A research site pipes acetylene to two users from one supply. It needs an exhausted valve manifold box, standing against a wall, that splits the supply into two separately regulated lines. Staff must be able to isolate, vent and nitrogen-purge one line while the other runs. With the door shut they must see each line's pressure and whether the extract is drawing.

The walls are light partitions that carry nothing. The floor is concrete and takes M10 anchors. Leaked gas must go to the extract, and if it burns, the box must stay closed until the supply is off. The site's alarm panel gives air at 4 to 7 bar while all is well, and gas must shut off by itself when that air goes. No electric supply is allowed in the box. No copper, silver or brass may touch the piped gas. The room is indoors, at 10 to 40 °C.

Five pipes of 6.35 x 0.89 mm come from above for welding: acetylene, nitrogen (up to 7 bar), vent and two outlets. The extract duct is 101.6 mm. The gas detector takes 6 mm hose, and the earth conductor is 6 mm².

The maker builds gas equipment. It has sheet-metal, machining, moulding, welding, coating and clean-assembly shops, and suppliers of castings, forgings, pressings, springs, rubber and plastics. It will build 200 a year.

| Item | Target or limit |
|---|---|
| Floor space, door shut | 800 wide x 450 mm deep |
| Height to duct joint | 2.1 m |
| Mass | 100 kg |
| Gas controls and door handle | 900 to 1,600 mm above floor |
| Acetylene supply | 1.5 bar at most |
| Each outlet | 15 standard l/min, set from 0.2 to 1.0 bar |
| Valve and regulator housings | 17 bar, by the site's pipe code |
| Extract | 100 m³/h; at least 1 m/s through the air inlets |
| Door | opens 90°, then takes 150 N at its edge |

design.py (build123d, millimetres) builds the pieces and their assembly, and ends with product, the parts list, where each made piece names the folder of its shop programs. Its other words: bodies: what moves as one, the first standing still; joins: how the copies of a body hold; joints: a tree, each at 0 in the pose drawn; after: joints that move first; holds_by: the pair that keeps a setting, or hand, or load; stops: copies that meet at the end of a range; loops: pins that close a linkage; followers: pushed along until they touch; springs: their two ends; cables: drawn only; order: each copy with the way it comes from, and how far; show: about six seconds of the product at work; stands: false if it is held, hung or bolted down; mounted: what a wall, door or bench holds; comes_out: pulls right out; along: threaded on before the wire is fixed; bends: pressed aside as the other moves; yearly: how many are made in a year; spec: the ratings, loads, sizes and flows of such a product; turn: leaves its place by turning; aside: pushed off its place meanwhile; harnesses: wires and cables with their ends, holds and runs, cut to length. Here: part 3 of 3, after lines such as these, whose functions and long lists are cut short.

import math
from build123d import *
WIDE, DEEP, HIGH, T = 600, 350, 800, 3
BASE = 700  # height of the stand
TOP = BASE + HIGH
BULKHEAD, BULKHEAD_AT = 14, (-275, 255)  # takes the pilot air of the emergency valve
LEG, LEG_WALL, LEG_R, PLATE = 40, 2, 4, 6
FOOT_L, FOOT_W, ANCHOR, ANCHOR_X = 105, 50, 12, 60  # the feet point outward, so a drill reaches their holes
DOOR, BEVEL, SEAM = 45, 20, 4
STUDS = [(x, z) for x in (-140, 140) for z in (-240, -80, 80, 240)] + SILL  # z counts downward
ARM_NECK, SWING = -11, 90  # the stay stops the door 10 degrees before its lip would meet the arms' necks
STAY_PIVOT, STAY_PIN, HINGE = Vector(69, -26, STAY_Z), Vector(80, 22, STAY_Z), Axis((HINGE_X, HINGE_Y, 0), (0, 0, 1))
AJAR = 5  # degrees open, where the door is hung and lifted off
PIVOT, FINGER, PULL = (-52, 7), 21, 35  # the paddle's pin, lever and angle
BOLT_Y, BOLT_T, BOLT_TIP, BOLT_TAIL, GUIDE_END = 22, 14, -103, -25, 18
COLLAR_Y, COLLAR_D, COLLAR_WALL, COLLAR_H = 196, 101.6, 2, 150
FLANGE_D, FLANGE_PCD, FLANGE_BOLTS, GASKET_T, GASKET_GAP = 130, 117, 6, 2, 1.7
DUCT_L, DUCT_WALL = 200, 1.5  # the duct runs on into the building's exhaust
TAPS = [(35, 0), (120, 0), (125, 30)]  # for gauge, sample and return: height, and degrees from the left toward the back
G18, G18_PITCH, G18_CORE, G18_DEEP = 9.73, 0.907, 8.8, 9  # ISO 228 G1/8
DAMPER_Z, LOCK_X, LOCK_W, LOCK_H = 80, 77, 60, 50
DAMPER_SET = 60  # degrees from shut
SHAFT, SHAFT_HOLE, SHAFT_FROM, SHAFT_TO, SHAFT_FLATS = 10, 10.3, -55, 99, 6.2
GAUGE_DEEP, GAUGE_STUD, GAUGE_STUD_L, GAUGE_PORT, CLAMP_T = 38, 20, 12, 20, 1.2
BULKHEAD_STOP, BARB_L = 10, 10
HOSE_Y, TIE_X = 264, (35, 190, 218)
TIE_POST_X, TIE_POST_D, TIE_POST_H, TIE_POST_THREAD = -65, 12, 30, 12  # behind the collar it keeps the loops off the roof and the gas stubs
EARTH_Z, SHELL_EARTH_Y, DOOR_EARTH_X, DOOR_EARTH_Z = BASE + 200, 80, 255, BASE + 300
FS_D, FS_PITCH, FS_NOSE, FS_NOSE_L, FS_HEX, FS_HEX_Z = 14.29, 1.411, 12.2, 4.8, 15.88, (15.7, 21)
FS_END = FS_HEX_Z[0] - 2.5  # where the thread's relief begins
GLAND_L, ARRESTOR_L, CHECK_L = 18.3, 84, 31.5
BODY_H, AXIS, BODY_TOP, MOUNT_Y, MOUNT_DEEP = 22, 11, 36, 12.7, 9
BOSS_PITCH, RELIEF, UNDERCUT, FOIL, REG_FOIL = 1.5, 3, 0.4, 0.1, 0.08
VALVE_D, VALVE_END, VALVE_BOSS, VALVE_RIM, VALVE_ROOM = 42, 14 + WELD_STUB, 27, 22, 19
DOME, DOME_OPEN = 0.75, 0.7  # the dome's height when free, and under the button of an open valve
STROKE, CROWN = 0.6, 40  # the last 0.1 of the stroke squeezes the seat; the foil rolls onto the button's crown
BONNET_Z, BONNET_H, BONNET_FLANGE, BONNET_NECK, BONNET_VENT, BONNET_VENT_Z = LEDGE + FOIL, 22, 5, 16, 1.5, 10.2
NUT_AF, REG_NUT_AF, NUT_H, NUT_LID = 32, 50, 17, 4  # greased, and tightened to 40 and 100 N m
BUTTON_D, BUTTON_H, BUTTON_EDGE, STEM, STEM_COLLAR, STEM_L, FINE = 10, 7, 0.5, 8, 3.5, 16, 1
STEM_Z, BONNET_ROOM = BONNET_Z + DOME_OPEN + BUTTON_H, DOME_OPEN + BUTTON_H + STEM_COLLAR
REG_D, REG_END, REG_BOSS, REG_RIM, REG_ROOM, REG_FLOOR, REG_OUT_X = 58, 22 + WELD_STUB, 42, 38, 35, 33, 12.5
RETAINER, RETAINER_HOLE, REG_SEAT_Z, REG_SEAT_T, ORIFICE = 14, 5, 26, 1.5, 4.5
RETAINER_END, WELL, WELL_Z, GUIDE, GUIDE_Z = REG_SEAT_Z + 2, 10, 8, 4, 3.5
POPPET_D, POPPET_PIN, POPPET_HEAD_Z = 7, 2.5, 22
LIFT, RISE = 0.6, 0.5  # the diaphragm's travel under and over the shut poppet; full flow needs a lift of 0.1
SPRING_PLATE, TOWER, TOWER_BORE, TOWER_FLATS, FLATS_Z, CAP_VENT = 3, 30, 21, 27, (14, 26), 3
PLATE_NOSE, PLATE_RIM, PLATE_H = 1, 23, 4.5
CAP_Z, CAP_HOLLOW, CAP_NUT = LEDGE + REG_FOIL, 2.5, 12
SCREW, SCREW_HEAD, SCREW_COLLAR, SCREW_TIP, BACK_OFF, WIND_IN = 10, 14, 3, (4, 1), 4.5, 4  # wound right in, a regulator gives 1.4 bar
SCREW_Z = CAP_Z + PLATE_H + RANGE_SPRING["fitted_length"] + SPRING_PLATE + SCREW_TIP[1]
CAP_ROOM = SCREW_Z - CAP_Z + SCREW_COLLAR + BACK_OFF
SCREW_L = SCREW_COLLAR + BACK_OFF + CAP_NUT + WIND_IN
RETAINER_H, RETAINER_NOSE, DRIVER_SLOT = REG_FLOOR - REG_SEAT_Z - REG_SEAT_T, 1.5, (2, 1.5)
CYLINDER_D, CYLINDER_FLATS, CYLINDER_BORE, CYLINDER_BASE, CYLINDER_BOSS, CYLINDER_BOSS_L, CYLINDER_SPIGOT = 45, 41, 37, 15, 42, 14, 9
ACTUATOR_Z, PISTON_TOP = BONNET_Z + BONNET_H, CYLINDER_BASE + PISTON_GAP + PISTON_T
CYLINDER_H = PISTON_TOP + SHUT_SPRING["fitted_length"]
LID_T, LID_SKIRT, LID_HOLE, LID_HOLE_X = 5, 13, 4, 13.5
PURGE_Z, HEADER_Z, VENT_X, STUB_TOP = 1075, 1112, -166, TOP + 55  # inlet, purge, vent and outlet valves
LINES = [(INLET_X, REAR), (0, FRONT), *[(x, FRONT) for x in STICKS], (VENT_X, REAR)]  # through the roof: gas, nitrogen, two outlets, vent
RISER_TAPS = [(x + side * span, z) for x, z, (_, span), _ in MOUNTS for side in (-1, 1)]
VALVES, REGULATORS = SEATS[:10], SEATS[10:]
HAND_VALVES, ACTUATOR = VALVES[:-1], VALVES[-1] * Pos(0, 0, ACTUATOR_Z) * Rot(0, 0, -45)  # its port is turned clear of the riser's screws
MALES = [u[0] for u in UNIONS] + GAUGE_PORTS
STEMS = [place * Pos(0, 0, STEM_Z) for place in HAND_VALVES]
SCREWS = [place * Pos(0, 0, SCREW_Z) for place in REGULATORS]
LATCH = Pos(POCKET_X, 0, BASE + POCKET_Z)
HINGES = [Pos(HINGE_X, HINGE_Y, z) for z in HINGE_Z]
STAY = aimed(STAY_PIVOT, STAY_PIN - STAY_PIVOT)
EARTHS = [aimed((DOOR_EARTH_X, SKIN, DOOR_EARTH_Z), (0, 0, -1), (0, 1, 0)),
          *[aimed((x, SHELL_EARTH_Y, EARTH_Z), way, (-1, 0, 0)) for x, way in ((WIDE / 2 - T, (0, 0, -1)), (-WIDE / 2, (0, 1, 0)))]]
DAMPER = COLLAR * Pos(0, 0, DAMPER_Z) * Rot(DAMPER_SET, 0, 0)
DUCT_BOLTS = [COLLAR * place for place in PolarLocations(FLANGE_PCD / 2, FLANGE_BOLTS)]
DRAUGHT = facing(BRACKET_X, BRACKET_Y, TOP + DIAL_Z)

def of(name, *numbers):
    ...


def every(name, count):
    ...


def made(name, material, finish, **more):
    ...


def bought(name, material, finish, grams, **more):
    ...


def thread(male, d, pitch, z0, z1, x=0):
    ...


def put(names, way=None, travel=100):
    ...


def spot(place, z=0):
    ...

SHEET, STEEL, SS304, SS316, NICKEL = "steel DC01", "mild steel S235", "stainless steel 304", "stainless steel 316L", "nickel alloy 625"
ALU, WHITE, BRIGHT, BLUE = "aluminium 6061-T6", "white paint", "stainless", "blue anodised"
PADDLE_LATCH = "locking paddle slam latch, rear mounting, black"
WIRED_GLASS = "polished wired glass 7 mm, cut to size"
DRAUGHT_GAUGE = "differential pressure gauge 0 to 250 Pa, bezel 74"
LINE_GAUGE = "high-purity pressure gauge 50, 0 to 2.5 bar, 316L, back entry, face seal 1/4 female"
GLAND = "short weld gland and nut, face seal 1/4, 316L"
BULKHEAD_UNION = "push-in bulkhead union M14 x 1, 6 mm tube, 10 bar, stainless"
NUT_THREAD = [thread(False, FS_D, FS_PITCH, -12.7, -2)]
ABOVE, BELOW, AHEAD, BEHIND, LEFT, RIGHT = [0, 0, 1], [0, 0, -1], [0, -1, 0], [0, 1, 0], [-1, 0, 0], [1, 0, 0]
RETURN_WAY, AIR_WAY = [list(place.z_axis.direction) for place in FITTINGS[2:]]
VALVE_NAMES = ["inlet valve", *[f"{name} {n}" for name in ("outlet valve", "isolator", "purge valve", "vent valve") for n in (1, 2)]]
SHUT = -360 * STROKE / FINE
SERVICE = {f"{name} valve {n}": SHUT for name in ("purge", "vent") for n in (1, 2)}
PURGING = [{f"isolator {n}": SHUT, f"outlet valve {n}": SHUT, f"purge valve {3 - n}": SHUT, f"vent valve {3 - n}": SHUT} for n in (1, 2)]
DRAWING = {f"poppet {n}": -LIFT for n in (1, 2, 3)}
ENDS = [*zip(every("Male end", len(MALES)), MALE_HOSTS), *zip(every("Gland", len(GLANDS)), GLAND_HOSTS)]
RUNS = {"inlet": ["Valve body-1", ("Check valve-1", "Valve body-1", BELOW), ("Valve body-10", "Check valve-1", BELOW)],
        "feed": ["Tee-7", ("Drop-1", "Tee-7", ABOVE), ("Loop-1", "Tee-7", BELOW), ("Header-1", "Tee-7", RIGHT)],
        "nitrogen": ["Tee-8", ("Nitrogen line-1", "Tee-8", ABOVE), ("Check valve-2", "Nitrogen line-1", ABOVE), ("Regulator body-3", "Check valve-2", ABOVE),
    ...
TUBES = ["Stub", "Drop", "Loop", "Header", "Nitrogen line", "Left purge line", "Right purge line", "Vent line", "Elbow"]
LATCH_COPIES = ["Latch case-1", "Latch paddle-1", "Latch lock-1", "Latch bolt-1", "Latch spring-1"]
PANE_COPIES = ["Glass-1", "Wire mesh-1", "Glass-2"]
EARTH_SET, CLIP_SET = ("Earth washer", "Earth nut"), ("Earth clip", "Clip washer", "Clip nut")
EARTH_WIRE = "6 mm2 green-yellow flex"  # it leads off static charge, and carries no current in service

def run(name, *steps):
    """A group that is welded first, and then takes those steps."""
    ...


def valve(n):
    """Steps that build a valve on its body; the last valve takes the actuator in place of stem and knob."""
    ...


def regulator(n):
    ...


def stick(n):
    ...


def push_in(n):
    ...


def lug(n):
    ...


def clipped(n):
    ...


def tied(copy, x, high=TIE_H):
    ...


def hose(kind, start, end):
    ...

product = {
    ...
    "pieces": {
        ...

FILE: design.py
        **made("Male end", SS316, BRIGHT, threads=[thread(True, FS_D, FS_PITCH, FS_NOSE_L, FS_END)]),
        **made("Valve body", SS316, BRIGHT, set=True, threads=[thread(True, VALVE_BOSS, BOSS_PITCH, BODY_H + RELIEF, BODY_TOP)]),
        **made("Valve seat", "PCTFE", "white plastic"),
        **made("Valve diaphragm", NICKEL, BRIGHT, flexible=True),
        **made("Button", "PEEK", "beige plastic"),
        **made("Bonnet", SS304, BRIGHT, threads=[thread(False, STEM, FINE, BONNET_ROOM, BONNET_H)]),
        **made("Bonnet nut", SS304, BRIGHT, threads=[thread(False, VALVE_BOSS, BOSS_PITCH, NUT_LID - NUT_H, -RELIEF)]),
        **made("Stem", "stainless steel 17-4PH", BRIGHT, threads=[thread(True, STEM, FINE, STEM_COLLAR + 2 * FINE, STEM_L)]),
        **made("Valve knob", ALU, BLUE),
        **made("Cylinder", SS304, BRIGHT, threads=[thread(True, STEM, FINE, -CYLINDER_SPIGOT, -2 * FINE),
                                                   thread(True, CYLINDER_BOSS, BOSS_PITCH, CYLINDER_H - CYLINDER_BOSS_L, CYLINDER_H)]),
        **made("Piston", ALU, "aluminium"),
        **made("Cylinder lid", ALU, "aluminium", threads=[thread(False, CYLINDER_BOSS, BOSS_PITCH, -LID_SKIRT, -RELIEF)]),
        **made("Regulator body", SS316, BRIGHT, threads=[thread(True, REG_BOSS, BOSS_PITCH, BODY_H + RELIEF, BODY_TOP), thread(False, RETAINER, FINE, RETAINER_END, REG_FLOOR)]),
        **made("Regulator seat", "PCTFE", "white plastic"),
        **made("Retainer", SS316, BRIGHT, threads=[thread(True, RETAINER, FINE, RETAINER_NOSE, RETAINER_H)]),
        **made("Regulator diaphragm", NICKEL, BRIGHT, flexible=True),
        **made("Regulator cap", SS304, BRIGHT, threads=[thread(False, SCREW, FINE, CAP_ROOM, CAP_ROOM + CAP_NUT)]),
        **made("Regulator nut", SS304, BRIGHT, threads=[thread(False, REG_BOSS, BOSS_PITCH, NUT_LID - NUT_H, -RELIEF)]),
        **made("Regulator screw", "stainless steel 17-4PH", BRIGHT, threads=[thread(True, SCREW, FINE, SCREW_COLLAR + 2 * FINE, SCREW_L)]),
        **made("Regulator knob", ALU, BLUE),
        **{name: {"bought": size, "finish": BRIGHT} for name, size in {
            "Floor bolt": "ISO4762 M8x12", "Hinge pin": "ISO2338 8x20", "Latch screw": "ISO7380 M5x12", "Latch nut": "ISO7040 M5",
            "Window nut": "ISO4032 M5", "Duct screw": "ISO7380 M4x12", "Duct nut": "ISO4032 M4", "Roof screw": "ISO7380 M4x12",
            "Roof nut": "ISO4032 M4", "Clamp nut": "ISO4032 M3", "Lever pin": "ISO2338 4x16", "Washer": "ISO7089 M6", "Wing nut": "DIN315 M6",
            "Earth nut": "ISO4032 M5", "Clip washer": "ISO7089 M4", "Clip nut": "ISO4032 M4", "Clip screw": "ISO7380 M4x12",
            "Tube clamp screw": "ISO4762 M5x50", "Mount screw": "ISO4762 M5x12", "Riser screw": "ISO4762 M5x12",
            "Blade screw": "ISO7380 M4x8", "Set screw": "ISO4026 M4x8",  # these two go in with thread locker
        }.items()},
        "Neck ring": {"bought": "ORING 7.5x1.5", "material": "rubber FKM", "finish": "black rubber"},
        "Piston ring": {"bought": "ORING 33.5x2", "material": "rubber FKM", "finish": "black rubber"},
        "Panel nut": bought("serrated flange nut M6, class 8, zinc plated, DIN 6923", "steel", "zinc steel", 3.8, threads=[thread(False, 6, 1, 0, 6)]),
        "Stay screw": bought("stainless shoulder screw 8 x 5, M6", SS304, BRIGHT, 9, threads=[thread(True, 6, 1, 0, -9.5)]),
        "Earth washer": bought("conical contact washer M5, DIN 6796, 5.3 x 11 x 1.2, stainless", "stainless spring steel 301", BRIGHT, 0.7),  # pressed flat on its lug
        "Earth clip": bought("nylon P-clip 5 mm, 10 wide, M4, black", "PA6", "black plastic", 0.6, flexible=True),
        "Clip stud": bought("weld stud M4 x 10 with a 10 mm flange, stainless A2-50", SS304, BRIGHT, 1.4, threads=[thread(True, 4, 0.7, 2, 10)]),
        "Setting sleeve": bought("silicone sleeve 10 x 14 x 10", "silicone", "black rubber", 1),
        "Bulkhead union": bought(BULKHEAD_UNION, SS316, BRIGHT, 23, threads=[thread(True, BULKHEAD, 1, 0, -22)]),
        "Bulkhead nut": bought("panel nut M14 x 1, sold with the bulkhead union", SS316, BRIGHT, 3, threads=[thread(False, BULKHEAD, 1, 0, 4)]),
        "Grommet": bought("sealing grommet for a 16 mm hole, grips 5 to 7 mm, panel 1 to 4", "rubber EPDM", "black rubber", 2),
        "Tie mount": bought("self-adhesive cable tie mount 19 x 19, with tie", "PA6", "white plastic", 1),
        "Tie post": bought("screw-on stand-off cable tie mount M4, 30 high, with tie", "PA6", "white plastic", 4, threads=[thread(False, 4, 0.7, 0, TIE_POST_THREAD)]),
        "Hinge bush": bought("flanged plain bush 8 x 10 x 10, flange 15, plastic", "filled pa6 with solid lubricant", "dark grey plastic", 0.55),
        "Door seal": bought("self-adhesive hollow chloroprene sponge D strip 8 x 6, 5 kPa (40 N a metre) at a third", "foam", "black rubber", 15),
        "Glazing tape": bought("self-adhesive ceramic fibre glazing tape 3 thick, slit to 8", "ceramic fibre", "white plastic", 8),
        "Glass": bought(WIRED_GLASS, "glass", "clear", 1070),
        "Wire mesh": bought(WIRED_GLASS, "steel", "steel", 35),
        "Weld stud": bought("weld stud M5 x 20, ISO 13918 PT, stainless A2-50", SS304, BRIGHT, 2.6, threads=[thread(True, 5, 0.8, 2, 20)]),
        "Earth stud": bought("earthing weld stud M5 x 20 with a 12 mm contact flange, steel 4.8, tinned", STEEL, "tin", 3.3, threads=[thread(True, 5, 0.8, 2, 20)]),
        "Spacer": bought("aluminium round spacer M5 x 10, plain, outside 10", "aluminium", "aluminium", 1.5),
        "Latch case": bought(PADDLE_LATCH, "steel", "black paint", 480),
        "Latch paddle": bought(PADDLE_LATCH, "steel", "black paint", 130),
        "Latch lock": bought(PADDLE_LATCH, "zinc", "chrome", 22),
        "Latch bolt": bought(PADDLE_LATCH, "steel", "zinc steel", 110),
        "Latch spring": bought(PADDLE_LATCH, "spring steel", "zinc steel", 3),
        "Push-in fitting": bought("push-in pneumatic fitting G1/8, 6 mm tube, straight, 10 bar, stainless", SS316, BRIGHT, 13, threads=[thread(True, G18, G18_PITCH, 0, -6)]),
        "Draught gauge": bought(DRAUGHT_GAUGE, "PA6-GF30", "black plastic", 150,
                                threads=[thread(True, 3, 0.5, -GAUGE_DEEP, -GAUGE_DEEP - GAUGE_STUD_L, x) for x in (-GAUGE_STUD, GAUGE_STUD)]),
        "Draught dial": bought(DRAUGHT_GAUGE, "aluminium", WHITE, 3),
        "Draught pointer": bought(DRAUGHT_GAUGE, "aluminium", "black paint", 0.1),
        "Draught cover": bought(DRAUGHT_GAUGE, "PC", "clear", 4),
        "Gauge clamp": bought("panel U-clamp, sold with the differential gauge", "steel", "zinc steel", 35),
        "Metal gasket": bought("metal seal gasket 1/4 face seal", "stainless steel 316", BRIGHT, 0.5),  # unplated: silver and acetylene must not meet
        "Gland": bought(GLAND, SS316, BRIGHT, 6),
        "Gland nut": bought(GLAND, SS316, BRIGHT, 25, threads=NUT_THREAD),
        "Tee": bought("micro weld tee 1/4, 316L, electropolished", SS316, BRIGHT, 5),
        "Check valve": bought("high-purity check valve 1/4, 316L, butt-weld ends, opens at 0.14 bar", SS316, BRIGHT, 45),
        "Arrestor": bought("acetylene flashback arrestor with check valve, thermal cut-off and filter, 316L, face seal 1/4 male, 1.5 bar", SS316, BRIGHT, 130,
                           threads=[thread(True, FS_D, FS_PITCH, s * (ARRESTOR_L / 2 - FS_NOSE_L), s * (ARRESTOR_L / 2 - FS_END)) for s in (-1, 1)]),
        "Line gauge": bought(LINE_GAUGE, SS316, BRIGHT, 135, threads=NUT_THREAD),
        "Line dial": bought(LINE_GAUGE, "aluminium", WHITE, 2),
        "Line pointer": bought(LINE_GAUGE, "aluminium", "black paint", 0.1),
    },
    "bodies": {
        "frame": ["Shell-1"],
        "door": ["Door-1", "Door seal-1", "Window frame-1", "Latch case-1", "Latch spring-1", *PANE_COPIES, *every("Latch screw", 4), *every("Latch nut", 4),
                 *[c for name in ("Door cap", "Hinge lug", "Hinge bush", "Pocket half", "Glazing tape", "Setting sleeve") for c in every(name, 2)],
                 *[f"{name}-1" for name in ("Stay block", "Stay screw", "Earth stud", "Clip stud", *EARTH_SET, *CLIP_SET)],
                 *[c for name in ("Weld stud", "Spacer", "Window nut") for c in every(name, len(STUDS))]],
        "stay": ["Stay-1"],
        "paddle": ["Latch paddle-1", "Latch lock-1"],
        "bolt": ["Latch bolt-1"],
        "damper": ["Damper shaft-1", "Damper blade-1", "Damper lever-1", "Lever pin-1", "Washer-1", *every("Blade screw", 2)],
        "wing nut": ["Wing nut-1"],
        **{name: [f"Stem-{n}", f"Valve knob-{n}", f"Set screw-{n}"] for n, name in enumerate(VALVE_NAMES, 1)},
        "piston": ["Piston-1", "Neck ring-1", "Piston ring-1"],
        **{f"button {n}": [f"Button-{n}"] for n in range(1, len(VALVES) + 1)},
        **{f"regulator {n}": [f"Regulator screw-{n}", f"Regulator knob-{n}", f"Set screw-{n + len(STEMS)}"] for n in (1, 2, 3)},
        **{f"{name.lower()} {n}": [f"{name}-{n}"] for name in ("Spring plate", "Poppet", "Diaphragm plate") for n in (1, 2, 3)},
    },
    "joins": [[a, b, "weld"] for a, b in [  # MIG and TIG on the box, a stud gun on the door, orbital TIG on the gas lines
        *zip(every("Foot", 4), every("Leg", 4)),
        *[(f"Long rail-{n + low}", f"Leg-{leg}") for low in (0, 2) for n, leg in ((1, 1), (1, 2), (2, 3), (2, 4))],
        *[(f"Short rail-{n + low}", f"Leg-{leg}") for low in (0, 2) for n, leg in ((1, 1), (1, 3), (2, 2), (2, 4))],
        *zip(every("Cleat", 4), of("Long rail", 1, 1, 2, 2)), *zip(every("Cleat", 4), of("Short rail", 1, 2, 1, 2)),
        *[(c, "Shell-1") for c in ("Roof-1", "Floor-1", "Keeper-1", *every("Post", 4), *every("Hinge arm", 2), *of("Earth stud", 2, 3), "Clip stud-2")],
        ("Stay block-1", "Door cap-2"), ("Stay block-2", "Floor-1"), ("Earth stud-1", "Door-1"), ("Clip stud-1", "Door-1"),
        *[(c, "Door-1") for c in (*every("Door cap", 2), *every("Hinge lug", 2), *every("Pocket half", 2), *every("Weld stud", len(STUDS)))],
        *[(c, "Collar-1") for c in ("Roof-1", "Collar flange-1", *every("Socket", len(TAPS)), "Lock bracket-1")], ("Duct flange-1", "Duct-1"),
        *ENDS, *[(copy, host) for _, *rest in RUNS.values() for copy, host, _ in rest]]
    ] + [[a, b, "press"] for a, b in [
        *zip(every("Hinge pin", 2), every("Hinge arm", 2)), *zip(every("Hinge bush", 2), every("Hinge lug", 2)),
        *zip(every("Line pointer", 2), every("Line gauge", 2)), ("Lever pin-1", "Damper lever-1")]
    ] + [[a, b, "glue"] for a, b in [  # self-adhesive; dabs of silicone hold the glazing tapes' other faces
        ("Door seal-1", "Door-1"), *zip(every("Glazing tape", 2), ("Door-1", "Window frame-1")), *zip(every("Glazing tape", 2), every("Glass", 2)),
        *[(c, "Roof-1") for c in every("Tie mount", len(TIE_X))]]
    ] + [[f"Valve body-{n}", f"Valve seat-{n}", "stake"] for n in range(1, len(VALVES) + 1)  # each seat is pressed in before it is staked
    ],

    "joints": [
        {"name": "door", "type": "hinge", "on": "frame", "moves": "door", "at": spot(HINGES[0]), "axis": ABOVE, "range": [0, SWING],
         "after": {"paddle": PULL}, "holds_by": "hand"},  # keeper and stay keep it on its pins except when ajar; it slams shut without the paddle
        {"name": "stay", "type": "hinge", "on": "door", "moves": "stay", "at": list(STAY_PIVOT), "axis": ABOVE},
        {"name": "paddle", "type": "hinge", "on": "door", "moves": "paddle", "at": spot(LATCH * Pos(*PIVOT)), "axis": BELOW, "range": [0, PULL]},
        {"name": "bolt", "type": "slide", "on": "door", "moves": "bolt", "at": spot(LATCH * Pos(BOLT_TAIL, BOLT_Y + BOLT_T / 2)), "axis": RIGHT, "range": [0, 12.1]},
        {"name": "damper", "type": "hinge", "on": "frame", "moves": "damper", "at": spot(DAMPER), "axis": RIGHT, "range": [-DAMPER_SET, 90 - DAMPER_SET],
         "after": {"wing nut": 180}, "holds_by": ["Damper lever-1", "Lock bracket-1"]},
        {"name": "wing nut", "type": "screw", "on": "damper", "moves": "wing nut", "at": spot(DAMPER), "axis": RIGHT, "pitch": 1, "range": [0, 360 * (SHAFT_TO - LOCK_X)], "comes_out": True},
        *[{"name": name, "type": "screw", "on": "frame", "moves": name, "at": spot(place), "axis": AHEAD, "pitch": FINE, "range": [SHUT, 0]}
          for name, place in zip(VALVE_NAMES, STEMS)],
        {"name": "emergency valve", "type": "slide", "on": "frame", "moves": "piston", "at": spot(ACTUATOR), "axis": AHEAD, "range": [-STROKE, 0],
         "holds_by": "load"},  # pilot air holds it open; the site's alarm panel lets that air off on a leak or when the exhaust fails
        *[{"name": f"button {n}", "type": "slide", "on": "frame", "moves": f"button {n}", "at": spot(place, STEM_Z), "axis": AHEAD, "range": [-STROKE, 0]}
          for n, place in enumerate(VALVES, 1)],
        *[{"on": "frame", "at": spot(place), "axis": AHEAD, "name": f"{name} {n}", "moves": f"{name} {n}", **more} for n, place in enumerate(SCREWS, 1) for name, more in (
            ("regulator", {"type": "screw", "pitch": FINE, "range": [-360 * WIND_IN / FINE, 360 * BACK_OFF / FINE]}),
            ("spring plate", {"type": "slide", "range": [-WIND_IN, BACK_OFF]}),
            ("poppet", {"type": "slide", "range": [-LIFT, 0], "holds_by": "load"}),  # it stands shut: the outlet's pressure balances the range spring
            ("diaphragm plate", {"type": "slide", "range": [-LIFT, RISE]}))],
    ],
    "loops": [{"between": ["stay", "frame"], "type": "slot", "at": list(STAY_PIN), "axis": ABOVE, "along": list(STAY.x_axis.direction)}],
    "stops": [{"joint": "door", "at": SWING, "between": ["Stay-1", "Stay screw-2"]},
              {"joint": "emergency valve", "at": 0, "between": ["Piston-1", "Cylinder lid-1"]},
              *[{"joint": "damper", "at": at, "between": ["Lever pin-1", "Lock bracket-1"]} for at in (-DAMPER_SET, 90 - DAMPER_SET)],
              *[{"joint": name, "at": 0, "between": [f"Stem-{n}", f"Bonnet-{n}"]} for n, name in enumerate(VALVE_NAMES, 1)],
              *[{"joint": f"poppet {n}", "at": at, "between": [f"Poppet-{n}", f"Regulator {part}-{n}"]} for n in (1, 2, 3) for at, part in ((-LIFT, "body"), (0, "seat"))],
              *[{"joint": f"regulator {n}", "at": 360 * mm / FINE, "between": [f"Regulator {part}-{n}", f"Regulator cap-{n}"]}
                for n in (1, 2, 3) for mm, part in ((-WIND_IN, "knob"), (BACK_OFF, "screw"))]],
    "followers": [{"joint": "bolt", "between": ["Latch bolt-1", "Latch paddle-1"], "toward": -1},
                  *[{"joint": f"button {n}", "between": [f"Button-{n}", stem], "toward": 1} for n, stem in enumerate([*every("Stem", len(STEMS)), "Piston-1"], 1)],
                  *[{"joint": f"spring plate {n}", "between": [f"Spring plate-{n}", f"Regulator screw-{n}"], "toward": 1} for n in (1, 2, 3)],
                  *[{"joint": f"diaphragm plate {n}", "between": [f"Diaphragm plate-{n}", f"Poppet-{n}"], "toward": -1}
                    for n in (1, 2, 3)]],  # the diaphragm lies between plate and poppet
    "bends": [[f"Regulator diaphragm-{n}", f"{name}-{n}"] for n in (1, 2, 3) for name in ("Poppet", "Diaphragm plate")],
    "springs": [{"copy": "Latch spring-1", "from": ["bolt", spot(LATCH * Pos(BOLT_TAIL, BOLT_Y + BOLT_T / 2))], "to": ["door", spot(LATCH * Pos(GUIDE_END, BOLT_Y + BOLT_T / 2))]},
                *[{"copy": f"Valve diaphragm-{n}", "from": ["frame", spot(place * Pos(VALVE_ROOM / 2, 0), BONNET_Z)], "to": [f"button {n}", spot(place, BONNET_Z + DOME_OPEN)]}
                  for n, place in enumerate(VALVES, 1)],
                {"copy": "Shut spring-1", "from": ["piston", spot(ACTUATOR, PISTON_TOP)], "to": ["frame", spot(ACTUATOR, CYLINDER_H)]},
                *[{"copy": f"Poppet spring-{n}", "from": ["frame", spot(place, WELL_Z)], "to": [f"poppet {n}", spot(place, POPPET_HEAD_Z)]} for n, place in enumerate(REGULATORS, 1)],
                *[{"copy": f"Range spring-{n}", "from": [f"diaphragm plate {n}", spot(place, CAP_Z + PLATE_H)],
                   "to": [f"spring plate {n}", spot(place, SCREW_Z - SCREW_TIP[1] - SPRING_PLATE)]}
                  for n, place in enumerate(REGULATORS, 1)]],
    "harnesses": [
        # The gauge is tapped below the damper, so it reads the cabinet's own suction. Sample and return run on to the site's gas detector
        {"name": "Roof hoses", "after": f"Duct nut-{FLANGE_BOLTS}",
         "ends": {"gauge tap": push_in(1), "sample tap": push_in(2), "return tap": push_in(3),
                  "gauge": {"on": "Draught gauge-1", "by": "fitting", "at": spot(DRAUGHT * Pos(0, -GAUGE_PORT), -GAUGE_DEEP - BARB_L), "out": BEHIND},
                  "detector": {"by": "open", "at": [355, 305, TOP + 6], "out": [-0.8, -0.6, 0]}},
         "holds": {"post": tied("Tie post-1", TIE_POST_X, TIE_POST_H), **{f"tie {n}": tied(f"Tie mount-{n}", x) for n, x in enumerate(TIE_X, 1)}},
         "runs": [["gauge tap", 320, [-180, 198, TOP + 38], [-214, 228, TOP + 42], [-175, 260, TOP + 38], "post"],
                  ["sample tap", 245, [-160, 215, TOP + 90], [-125, 250, TOP + 45], "post"],
                  ["return tap", 205, [-145, 270, TOP + 85], [-115, 268, TOP + 42], "post"],
                  ["post", 105, "tie 1", 155, "tie 2", 28, "tie 3", 147, "detector"],
                  ["tie 2", 207, [228, 232, TOP + 16], [245, 165, TOP + 35], "gauge"]],
         "cables": [hose("white PU", "gauge tap", "gauge"), hose("white FEP", "sample tap", "detector"), hose("white FEP", "detector", "return tap")]},
        # 4 to 7 bar. A fire melts this hose, and the emergency valve shuts
        {"name": "Pilot air", "after": "Panel nut-1",
         "ends": {"bulkhead": {"on": "Bulkhead union-1", "by": "fitting", "at": [*BULKHEAD_AT, TOP - BULKHEAD_STOP], "out": BELOW}, "actuator": push_in(4)},
         "runs": [["bulkhead", 153, "actuator"]],
         "cables": [hose("blue PU", "bulkhead", "actuator")]},
        # It follows the lower hinge arm round the door's lip and rises beside the hinge's axis
        {"name": "Door strap", "after": f"Duct nut-{FLANGE_BOLTS}",
         "ends": {"shell": lug(2), "door": {**lug(1), "after": "@door"}},
         "holds": {"arm clip": {**clipped(3), "after": "Earth clip-3"}, "door clip": {**clipped(1), "after": "@door"}},
         "runs": [["shell", 122, "arm clip", 195, [232, -24, BASE + 125], "door clip", 39, "door"]],
         "wires": [["PE", "shell.1", "door.1", EARTH_WIRE, 0]]},
        # It runs on to the site's earth bar
        {"name": "Earth lead", "after": "Floor bolt-1",
         "ends": {"shell": lug(3), "site": {"by": "open", "at": spot(EARTHS[2] * Pos(DEEP - SHELL_EARTH_Y, 0), 5), "out": AHEAD}},
         "holds": {"clip": {**clipped(2), "after": "Earth clip-2"}},
         "runs": [["shell", 39, "clip", 221, "site"]],
         "wires": [["PE", "shell.1", "site.1", EARTH_WIRE, 0]]},
    ],
    "order": [
        put("Leg-1"), put(of("Long rail", 1, 3), RIGHT), put("Leg-2", RIGHT), put(every("Short rail", 4), BEHIND), put(of("Leg", 3, 4), BEHIND),
        put(of("Long rail", 2, 4), BEHIND), put(every("Cleat", 4), ABOVE), put(every("Foot", 4), BELOW),
        {"group": "collar", "steps": [put("Collar-1"), put("Collar flange-1", ABOVE), put(every("Socket", 2), LEFT), put("Socket-3", RETURN_WAY), put("Lock bracket-1", RIGHT)]},
        {"group": "floor", "steps": [put("Floor-1"), put("Stay block-2", ABOVE)]},
        {"group": "box", "steps": [
            put("Shell-1"), put(every("Post", 4), AHEAD, 400), put(["Keeper-1", *every("Hinge arm", 2)], ABOVE, HIGH),
            put("Earth stud-2", [[-60, 0, 0], [0, -150, 0]]), put(["Earth stud-3", "Clip stud-2"], LEFT), put("Roof-1", ABOVE), put("@floor", BELOW), put("@collar", ABOVE),
            put(every("Hinge pin", 2), ABOVE, 30), put([*every("Grommet", len(LINES)), "Bulkhead union-1"], ABOVE),
            put("Bulkhead nut-1", [[0, 0, -60], [60, 0, 0], [0, -400, 0]]), put("Stay screw-2", [[0, 0, 30], [0, -100, 0]]),
            put("Roof screw-3", [[0, 0, -60], [0, -400, 0]]), put("Tie post-1", [[0, 0, 20], [0, 120, 0]])]},
        put("@box", ABOVE), put(every("Floor bolt", 4), [[0, 0, 60], [0, -400, 0]]),
        *[put(f"{name}-3", LEFT) for name in EARTH_SET], *[put(f"{name}-2", LEFT) for name in CLIP_SET],  # over the earth lead
        run("inlet", *valve(1), *valve(10)), run("feed", put(of("Metal gasket", 6, 7, 8), ABOVE, 30)), run("vent", put(of("Metal gasket", 15, 16), ABOVE, 30)),
        *stick(1), *stick(2), run("nitrogen", *valve(6), *valve(7), *regulator(3)), *[run(f"stub {n}") for n in range(1, len(LINES) + 1)],
        {"group": "gas panel", "steps": [
            put("Panel-1"), put(of("Tube clamp", 1, 2), AHEAD), put("@inlet", AHEAD, 150), put("@vent", AHEAD, 150), put("@feed", [[0, 0, -15], [0, -200, 0]]),
            # A stick comes in near the middle, is moved outward to hook its purge line behind the feed, and is lowered into its unions
            put("@stick 1", [[0, 0, 15], [67, 0, 0], [0, -200, 0]]), put("@stick 2", [[0, 0, 27], [-67, 0, 0], [0, -200, 0]]), put("@nitrogen", [[0, 0, 15], [0, -200, 0]]),
            put(every("Riser screw", len(RISER_TAPS)), AHEAD, 200), put(of("Tube clamp", 3, 4), AHEAD, 200), put(every("Tube clamp screw", 4), AHEAD, 200),
            put(every("Metal gasket", len(LINES)), ABOVE)]},
        # The stubs are pushed up into their grommets, and drawn down onto their unions once the panel hangs on its studs
        *[put(f"@stub {n}", [[0, 0, -100], [0, -400, 0]]) for n in range(1, len(LINES) + 1)],
        {**put("@gas panel", AHEAD, 450), "aside": {copy: [0, 0, 15] for name in ("Stub", "Gland", "Gland nut") for copy in every(name, len(LINES))}},
        put(every("Panel nut", 4), AHEAD, 400),
        {"group": "lever", "steps": [put("Damper lever-1"), put("Lever pin-1", RIGHT)]},
        put("@lever", [[-13, 0, 0], [0, 0, -52], [60, 0, 0], [0, 0, 200]]), put("Damper shaft-1", LEFT, 420), put("Washer-1", RIGHT, 300), put("Wing nut-1", RIGHT, 300),
        put("Damper blade-1", [[0, -0.4, 0.25], [0, 0, 150]]), put(every("Blade screw", 2), [[0, -8, 4.6], [0, 0, 150]]),
        put(every("Push-in fitting", 2), LEFT, 300), put("Push-in fitting-3", RETURN_WAY, 300),
        put("Gauge bracket-1", ABOVE), put(every("Roof screw", 2), ABOVE, 120), put(every("Roof nut", 2), [[0, 0, -40], [-40, 0, 0], [0, -400, 0]]),
        put([f"Draught {part}-1" for part in ("gauge", "dial", "pointer", "cover")], AHEAD),
        put("Gauge clamp-1", BEHIND, 60), put(every("Clamp nut", 2), BEHIND, 30), put(every("Tie mount", len(TIE_X)), ABOVE),
        {"group": "duct", "steps": [put("Duct-1"), put("Duct flange-1", BELOW)]},
        put("Flange gasket-1", ABOVE), put("@duct", ABOVE), put(every("Duct screw", 6), ABOVE, 250),
        *[put(f"Duct nut-{n}", [[0, 0, -6], list(place.x_axis.direction * 60)]) for n, place in enumerate(DUCT_BOLTS, 1)],
        {"group": "lower cap", "steps": [put("Door cap-2"), put("Stay block-1", ABOVE)]},
        {"group": "door", "steps": [
            put("Door-1"), put([*every("Weld stud", len(STUDS)), "Earth stud-1", "Clip stud-1"], BEHIND), put("Pocket half-1", BEHIND), put("Pocket half-2", BEHIND),
            put(every("Hinge lug", 2), [[-30, 0, 0], [0, 100, 0]]), put("Door cap-1", ABOVE), put("@lower cap", BELOW),
            put(every("Hinge bush", 2), [[0, 0, -10], [-30, 0, 0], [0, 100, 0]]),
            *[put(names, BEHIND) for names in (every("Spacer", len(STUDS)), every("Setting sleeve", 2), "Glazing tape-1", PANE_COPIES, "Glazing tape-2", "Window frame-1",
                                               every("Window nut", len(STUDS)), "Door seal-1", LATCH_COPIES, every("Latch screw", 4))],
            *[put(f"{name}-1", BEHIND) for name in EARTH_SET + CLIP_SET],  # finger-tight: they come off for the strap once the door hangs and stands open
            put("Stay-1", BEHIND), put("Stay screw-1", [[0, 0, 20], [0, 100, 0]]),
            *[put(of("Latch nut", n, n + 1), [[0, -9, 0], [0, 0, way * 20], [0, 100, 0]]) for n, way in ((1, -1), (3, 1))]]},
        # The door's strap is fastened in the shell first
        *[put(f"{name}-2", [[-60, 0, 0], [0, -150, 0]]) for name in EARTH_SET],
        *[put(copy, [[0, 0, 40], [0, -150, 0]]) for copy in ("Earth clip-3", "Clip washer-3", "Clip screw-1")],
        # The door is hung ajar, the stay's keyhole over its screw, and pushed shut; its sprung bolt rides over the keeper
        {**put("@door", [[0, 0, 16], [25, 0, 0], [0, -400, 0]]), "turn": {"at": spot(HINGES[0]), "axis": ABOVE, "angle": AJAR}},
    ],
    "show": [{"move": {"paddle": PULL}, "seconds": 0.5}, {"move": {"door": SWING}, "seconds": 1.5}, {"move": {"paddle": 0, **SERVICE}, "seconds": 0.8},
             {"move": {"regulator 2": -720, "poppet 2": -LIFT, "isolator 1": SHUT, "outlet valve 1": SHUT}, "seconds": 0.8},
             {"move": {"vent valve 1": 0, "wing nut": 180}, "seconds": 0.8},
             {"move": {"purge valve 1": 0, "poppet 3": -LIFT, "poppet 1": -LIFT, "damper": 90 - DAMPER_SET}, "seconds": 0.8},
             {"move": {"wing nut": 0, "emergency valve": -STROKE}, "seconds": 0.8}],
    "stands": False,
    "mounted": every("Foot", 4),  # four M10 floor anchors: unanchored, with the door open, it would tip at 6 degrees
    "spec": {
        "size": [WIDE - LEG + 2 * FOOT_L - FOOT_W, DEEP + DOOR + (FOOT_W - LEG) / 2, TOP + COLLAR_H + GASKET_GAP + DUCT_L],
        "bar": 1.5, "range_c": [-23, 65], "watts": 0, "meets": ["acetylene", "nitrogen"],  # the temperatures are those that the valves' seats bear
        "wetted": [f"{name}-1" for name in (*TUBES, "Male end", "Valve body", "Valve seat", "Valve diaphragm",
                                            "Regulator body", "Poppet", "Poppet spring", "Regulator seat", "Retainer", "Regulator diaphragm")],
        "mates": [*[[f"Male end-{n}", "face seal 1/4 male", spot(MALES[n - 1]), list(MALES[n - 1].z_axis.direction)] for n in range(1, len(LINES) + 1)],
                  *[[f"Stub-{n}", "tube 6.35", [x, y, STUB_TOP], ABOVE] for n, (x, y) in enumerate(LINES, 1)],
                  ["Collar flange-1", f"PCD {FLANGE_PCD}"], ["Socket-1", "G1/8"]],
        # Gas to each outlet, once while the other stick is purged; nitrogen through each stick to the vent
        "flows": [{"of": gas, "bar": bar, "in": [*LINES[a], STUB_TOP - 2], "out": [*LINES[b], STUB_TOP - 2], "open": {**DRAWING, **state}, "shut": {**DRAWING, **state, **shut}}
                  for gas, bar, a, b, state, shut in (("acetylene", 1.5, 0, 2, SERVICE, {"emergency valve": -STROKE}), ("acetylene", 1.5, 0, 3, PURGING[0], {"poppet 2": 0}),
                                                      ("nitrogen", 1.4, 1, 4, PURGING[0], {"vent valve 1": SHUT}), ("nitrogen", 1.4, 1, 4, PURGING[1], {"purge valve 2": SHUT}))],
        # The bodies' rating. The site feeds acetylene at 1.5 bar at most; nitrogen comes at up to 7 bar, and its regulator gives 1.4 at most
        "loads": [{"in": "Valve body-1", "bar": 17}, {"in": "Regulator body-1", "bar": 17}],
    },
}
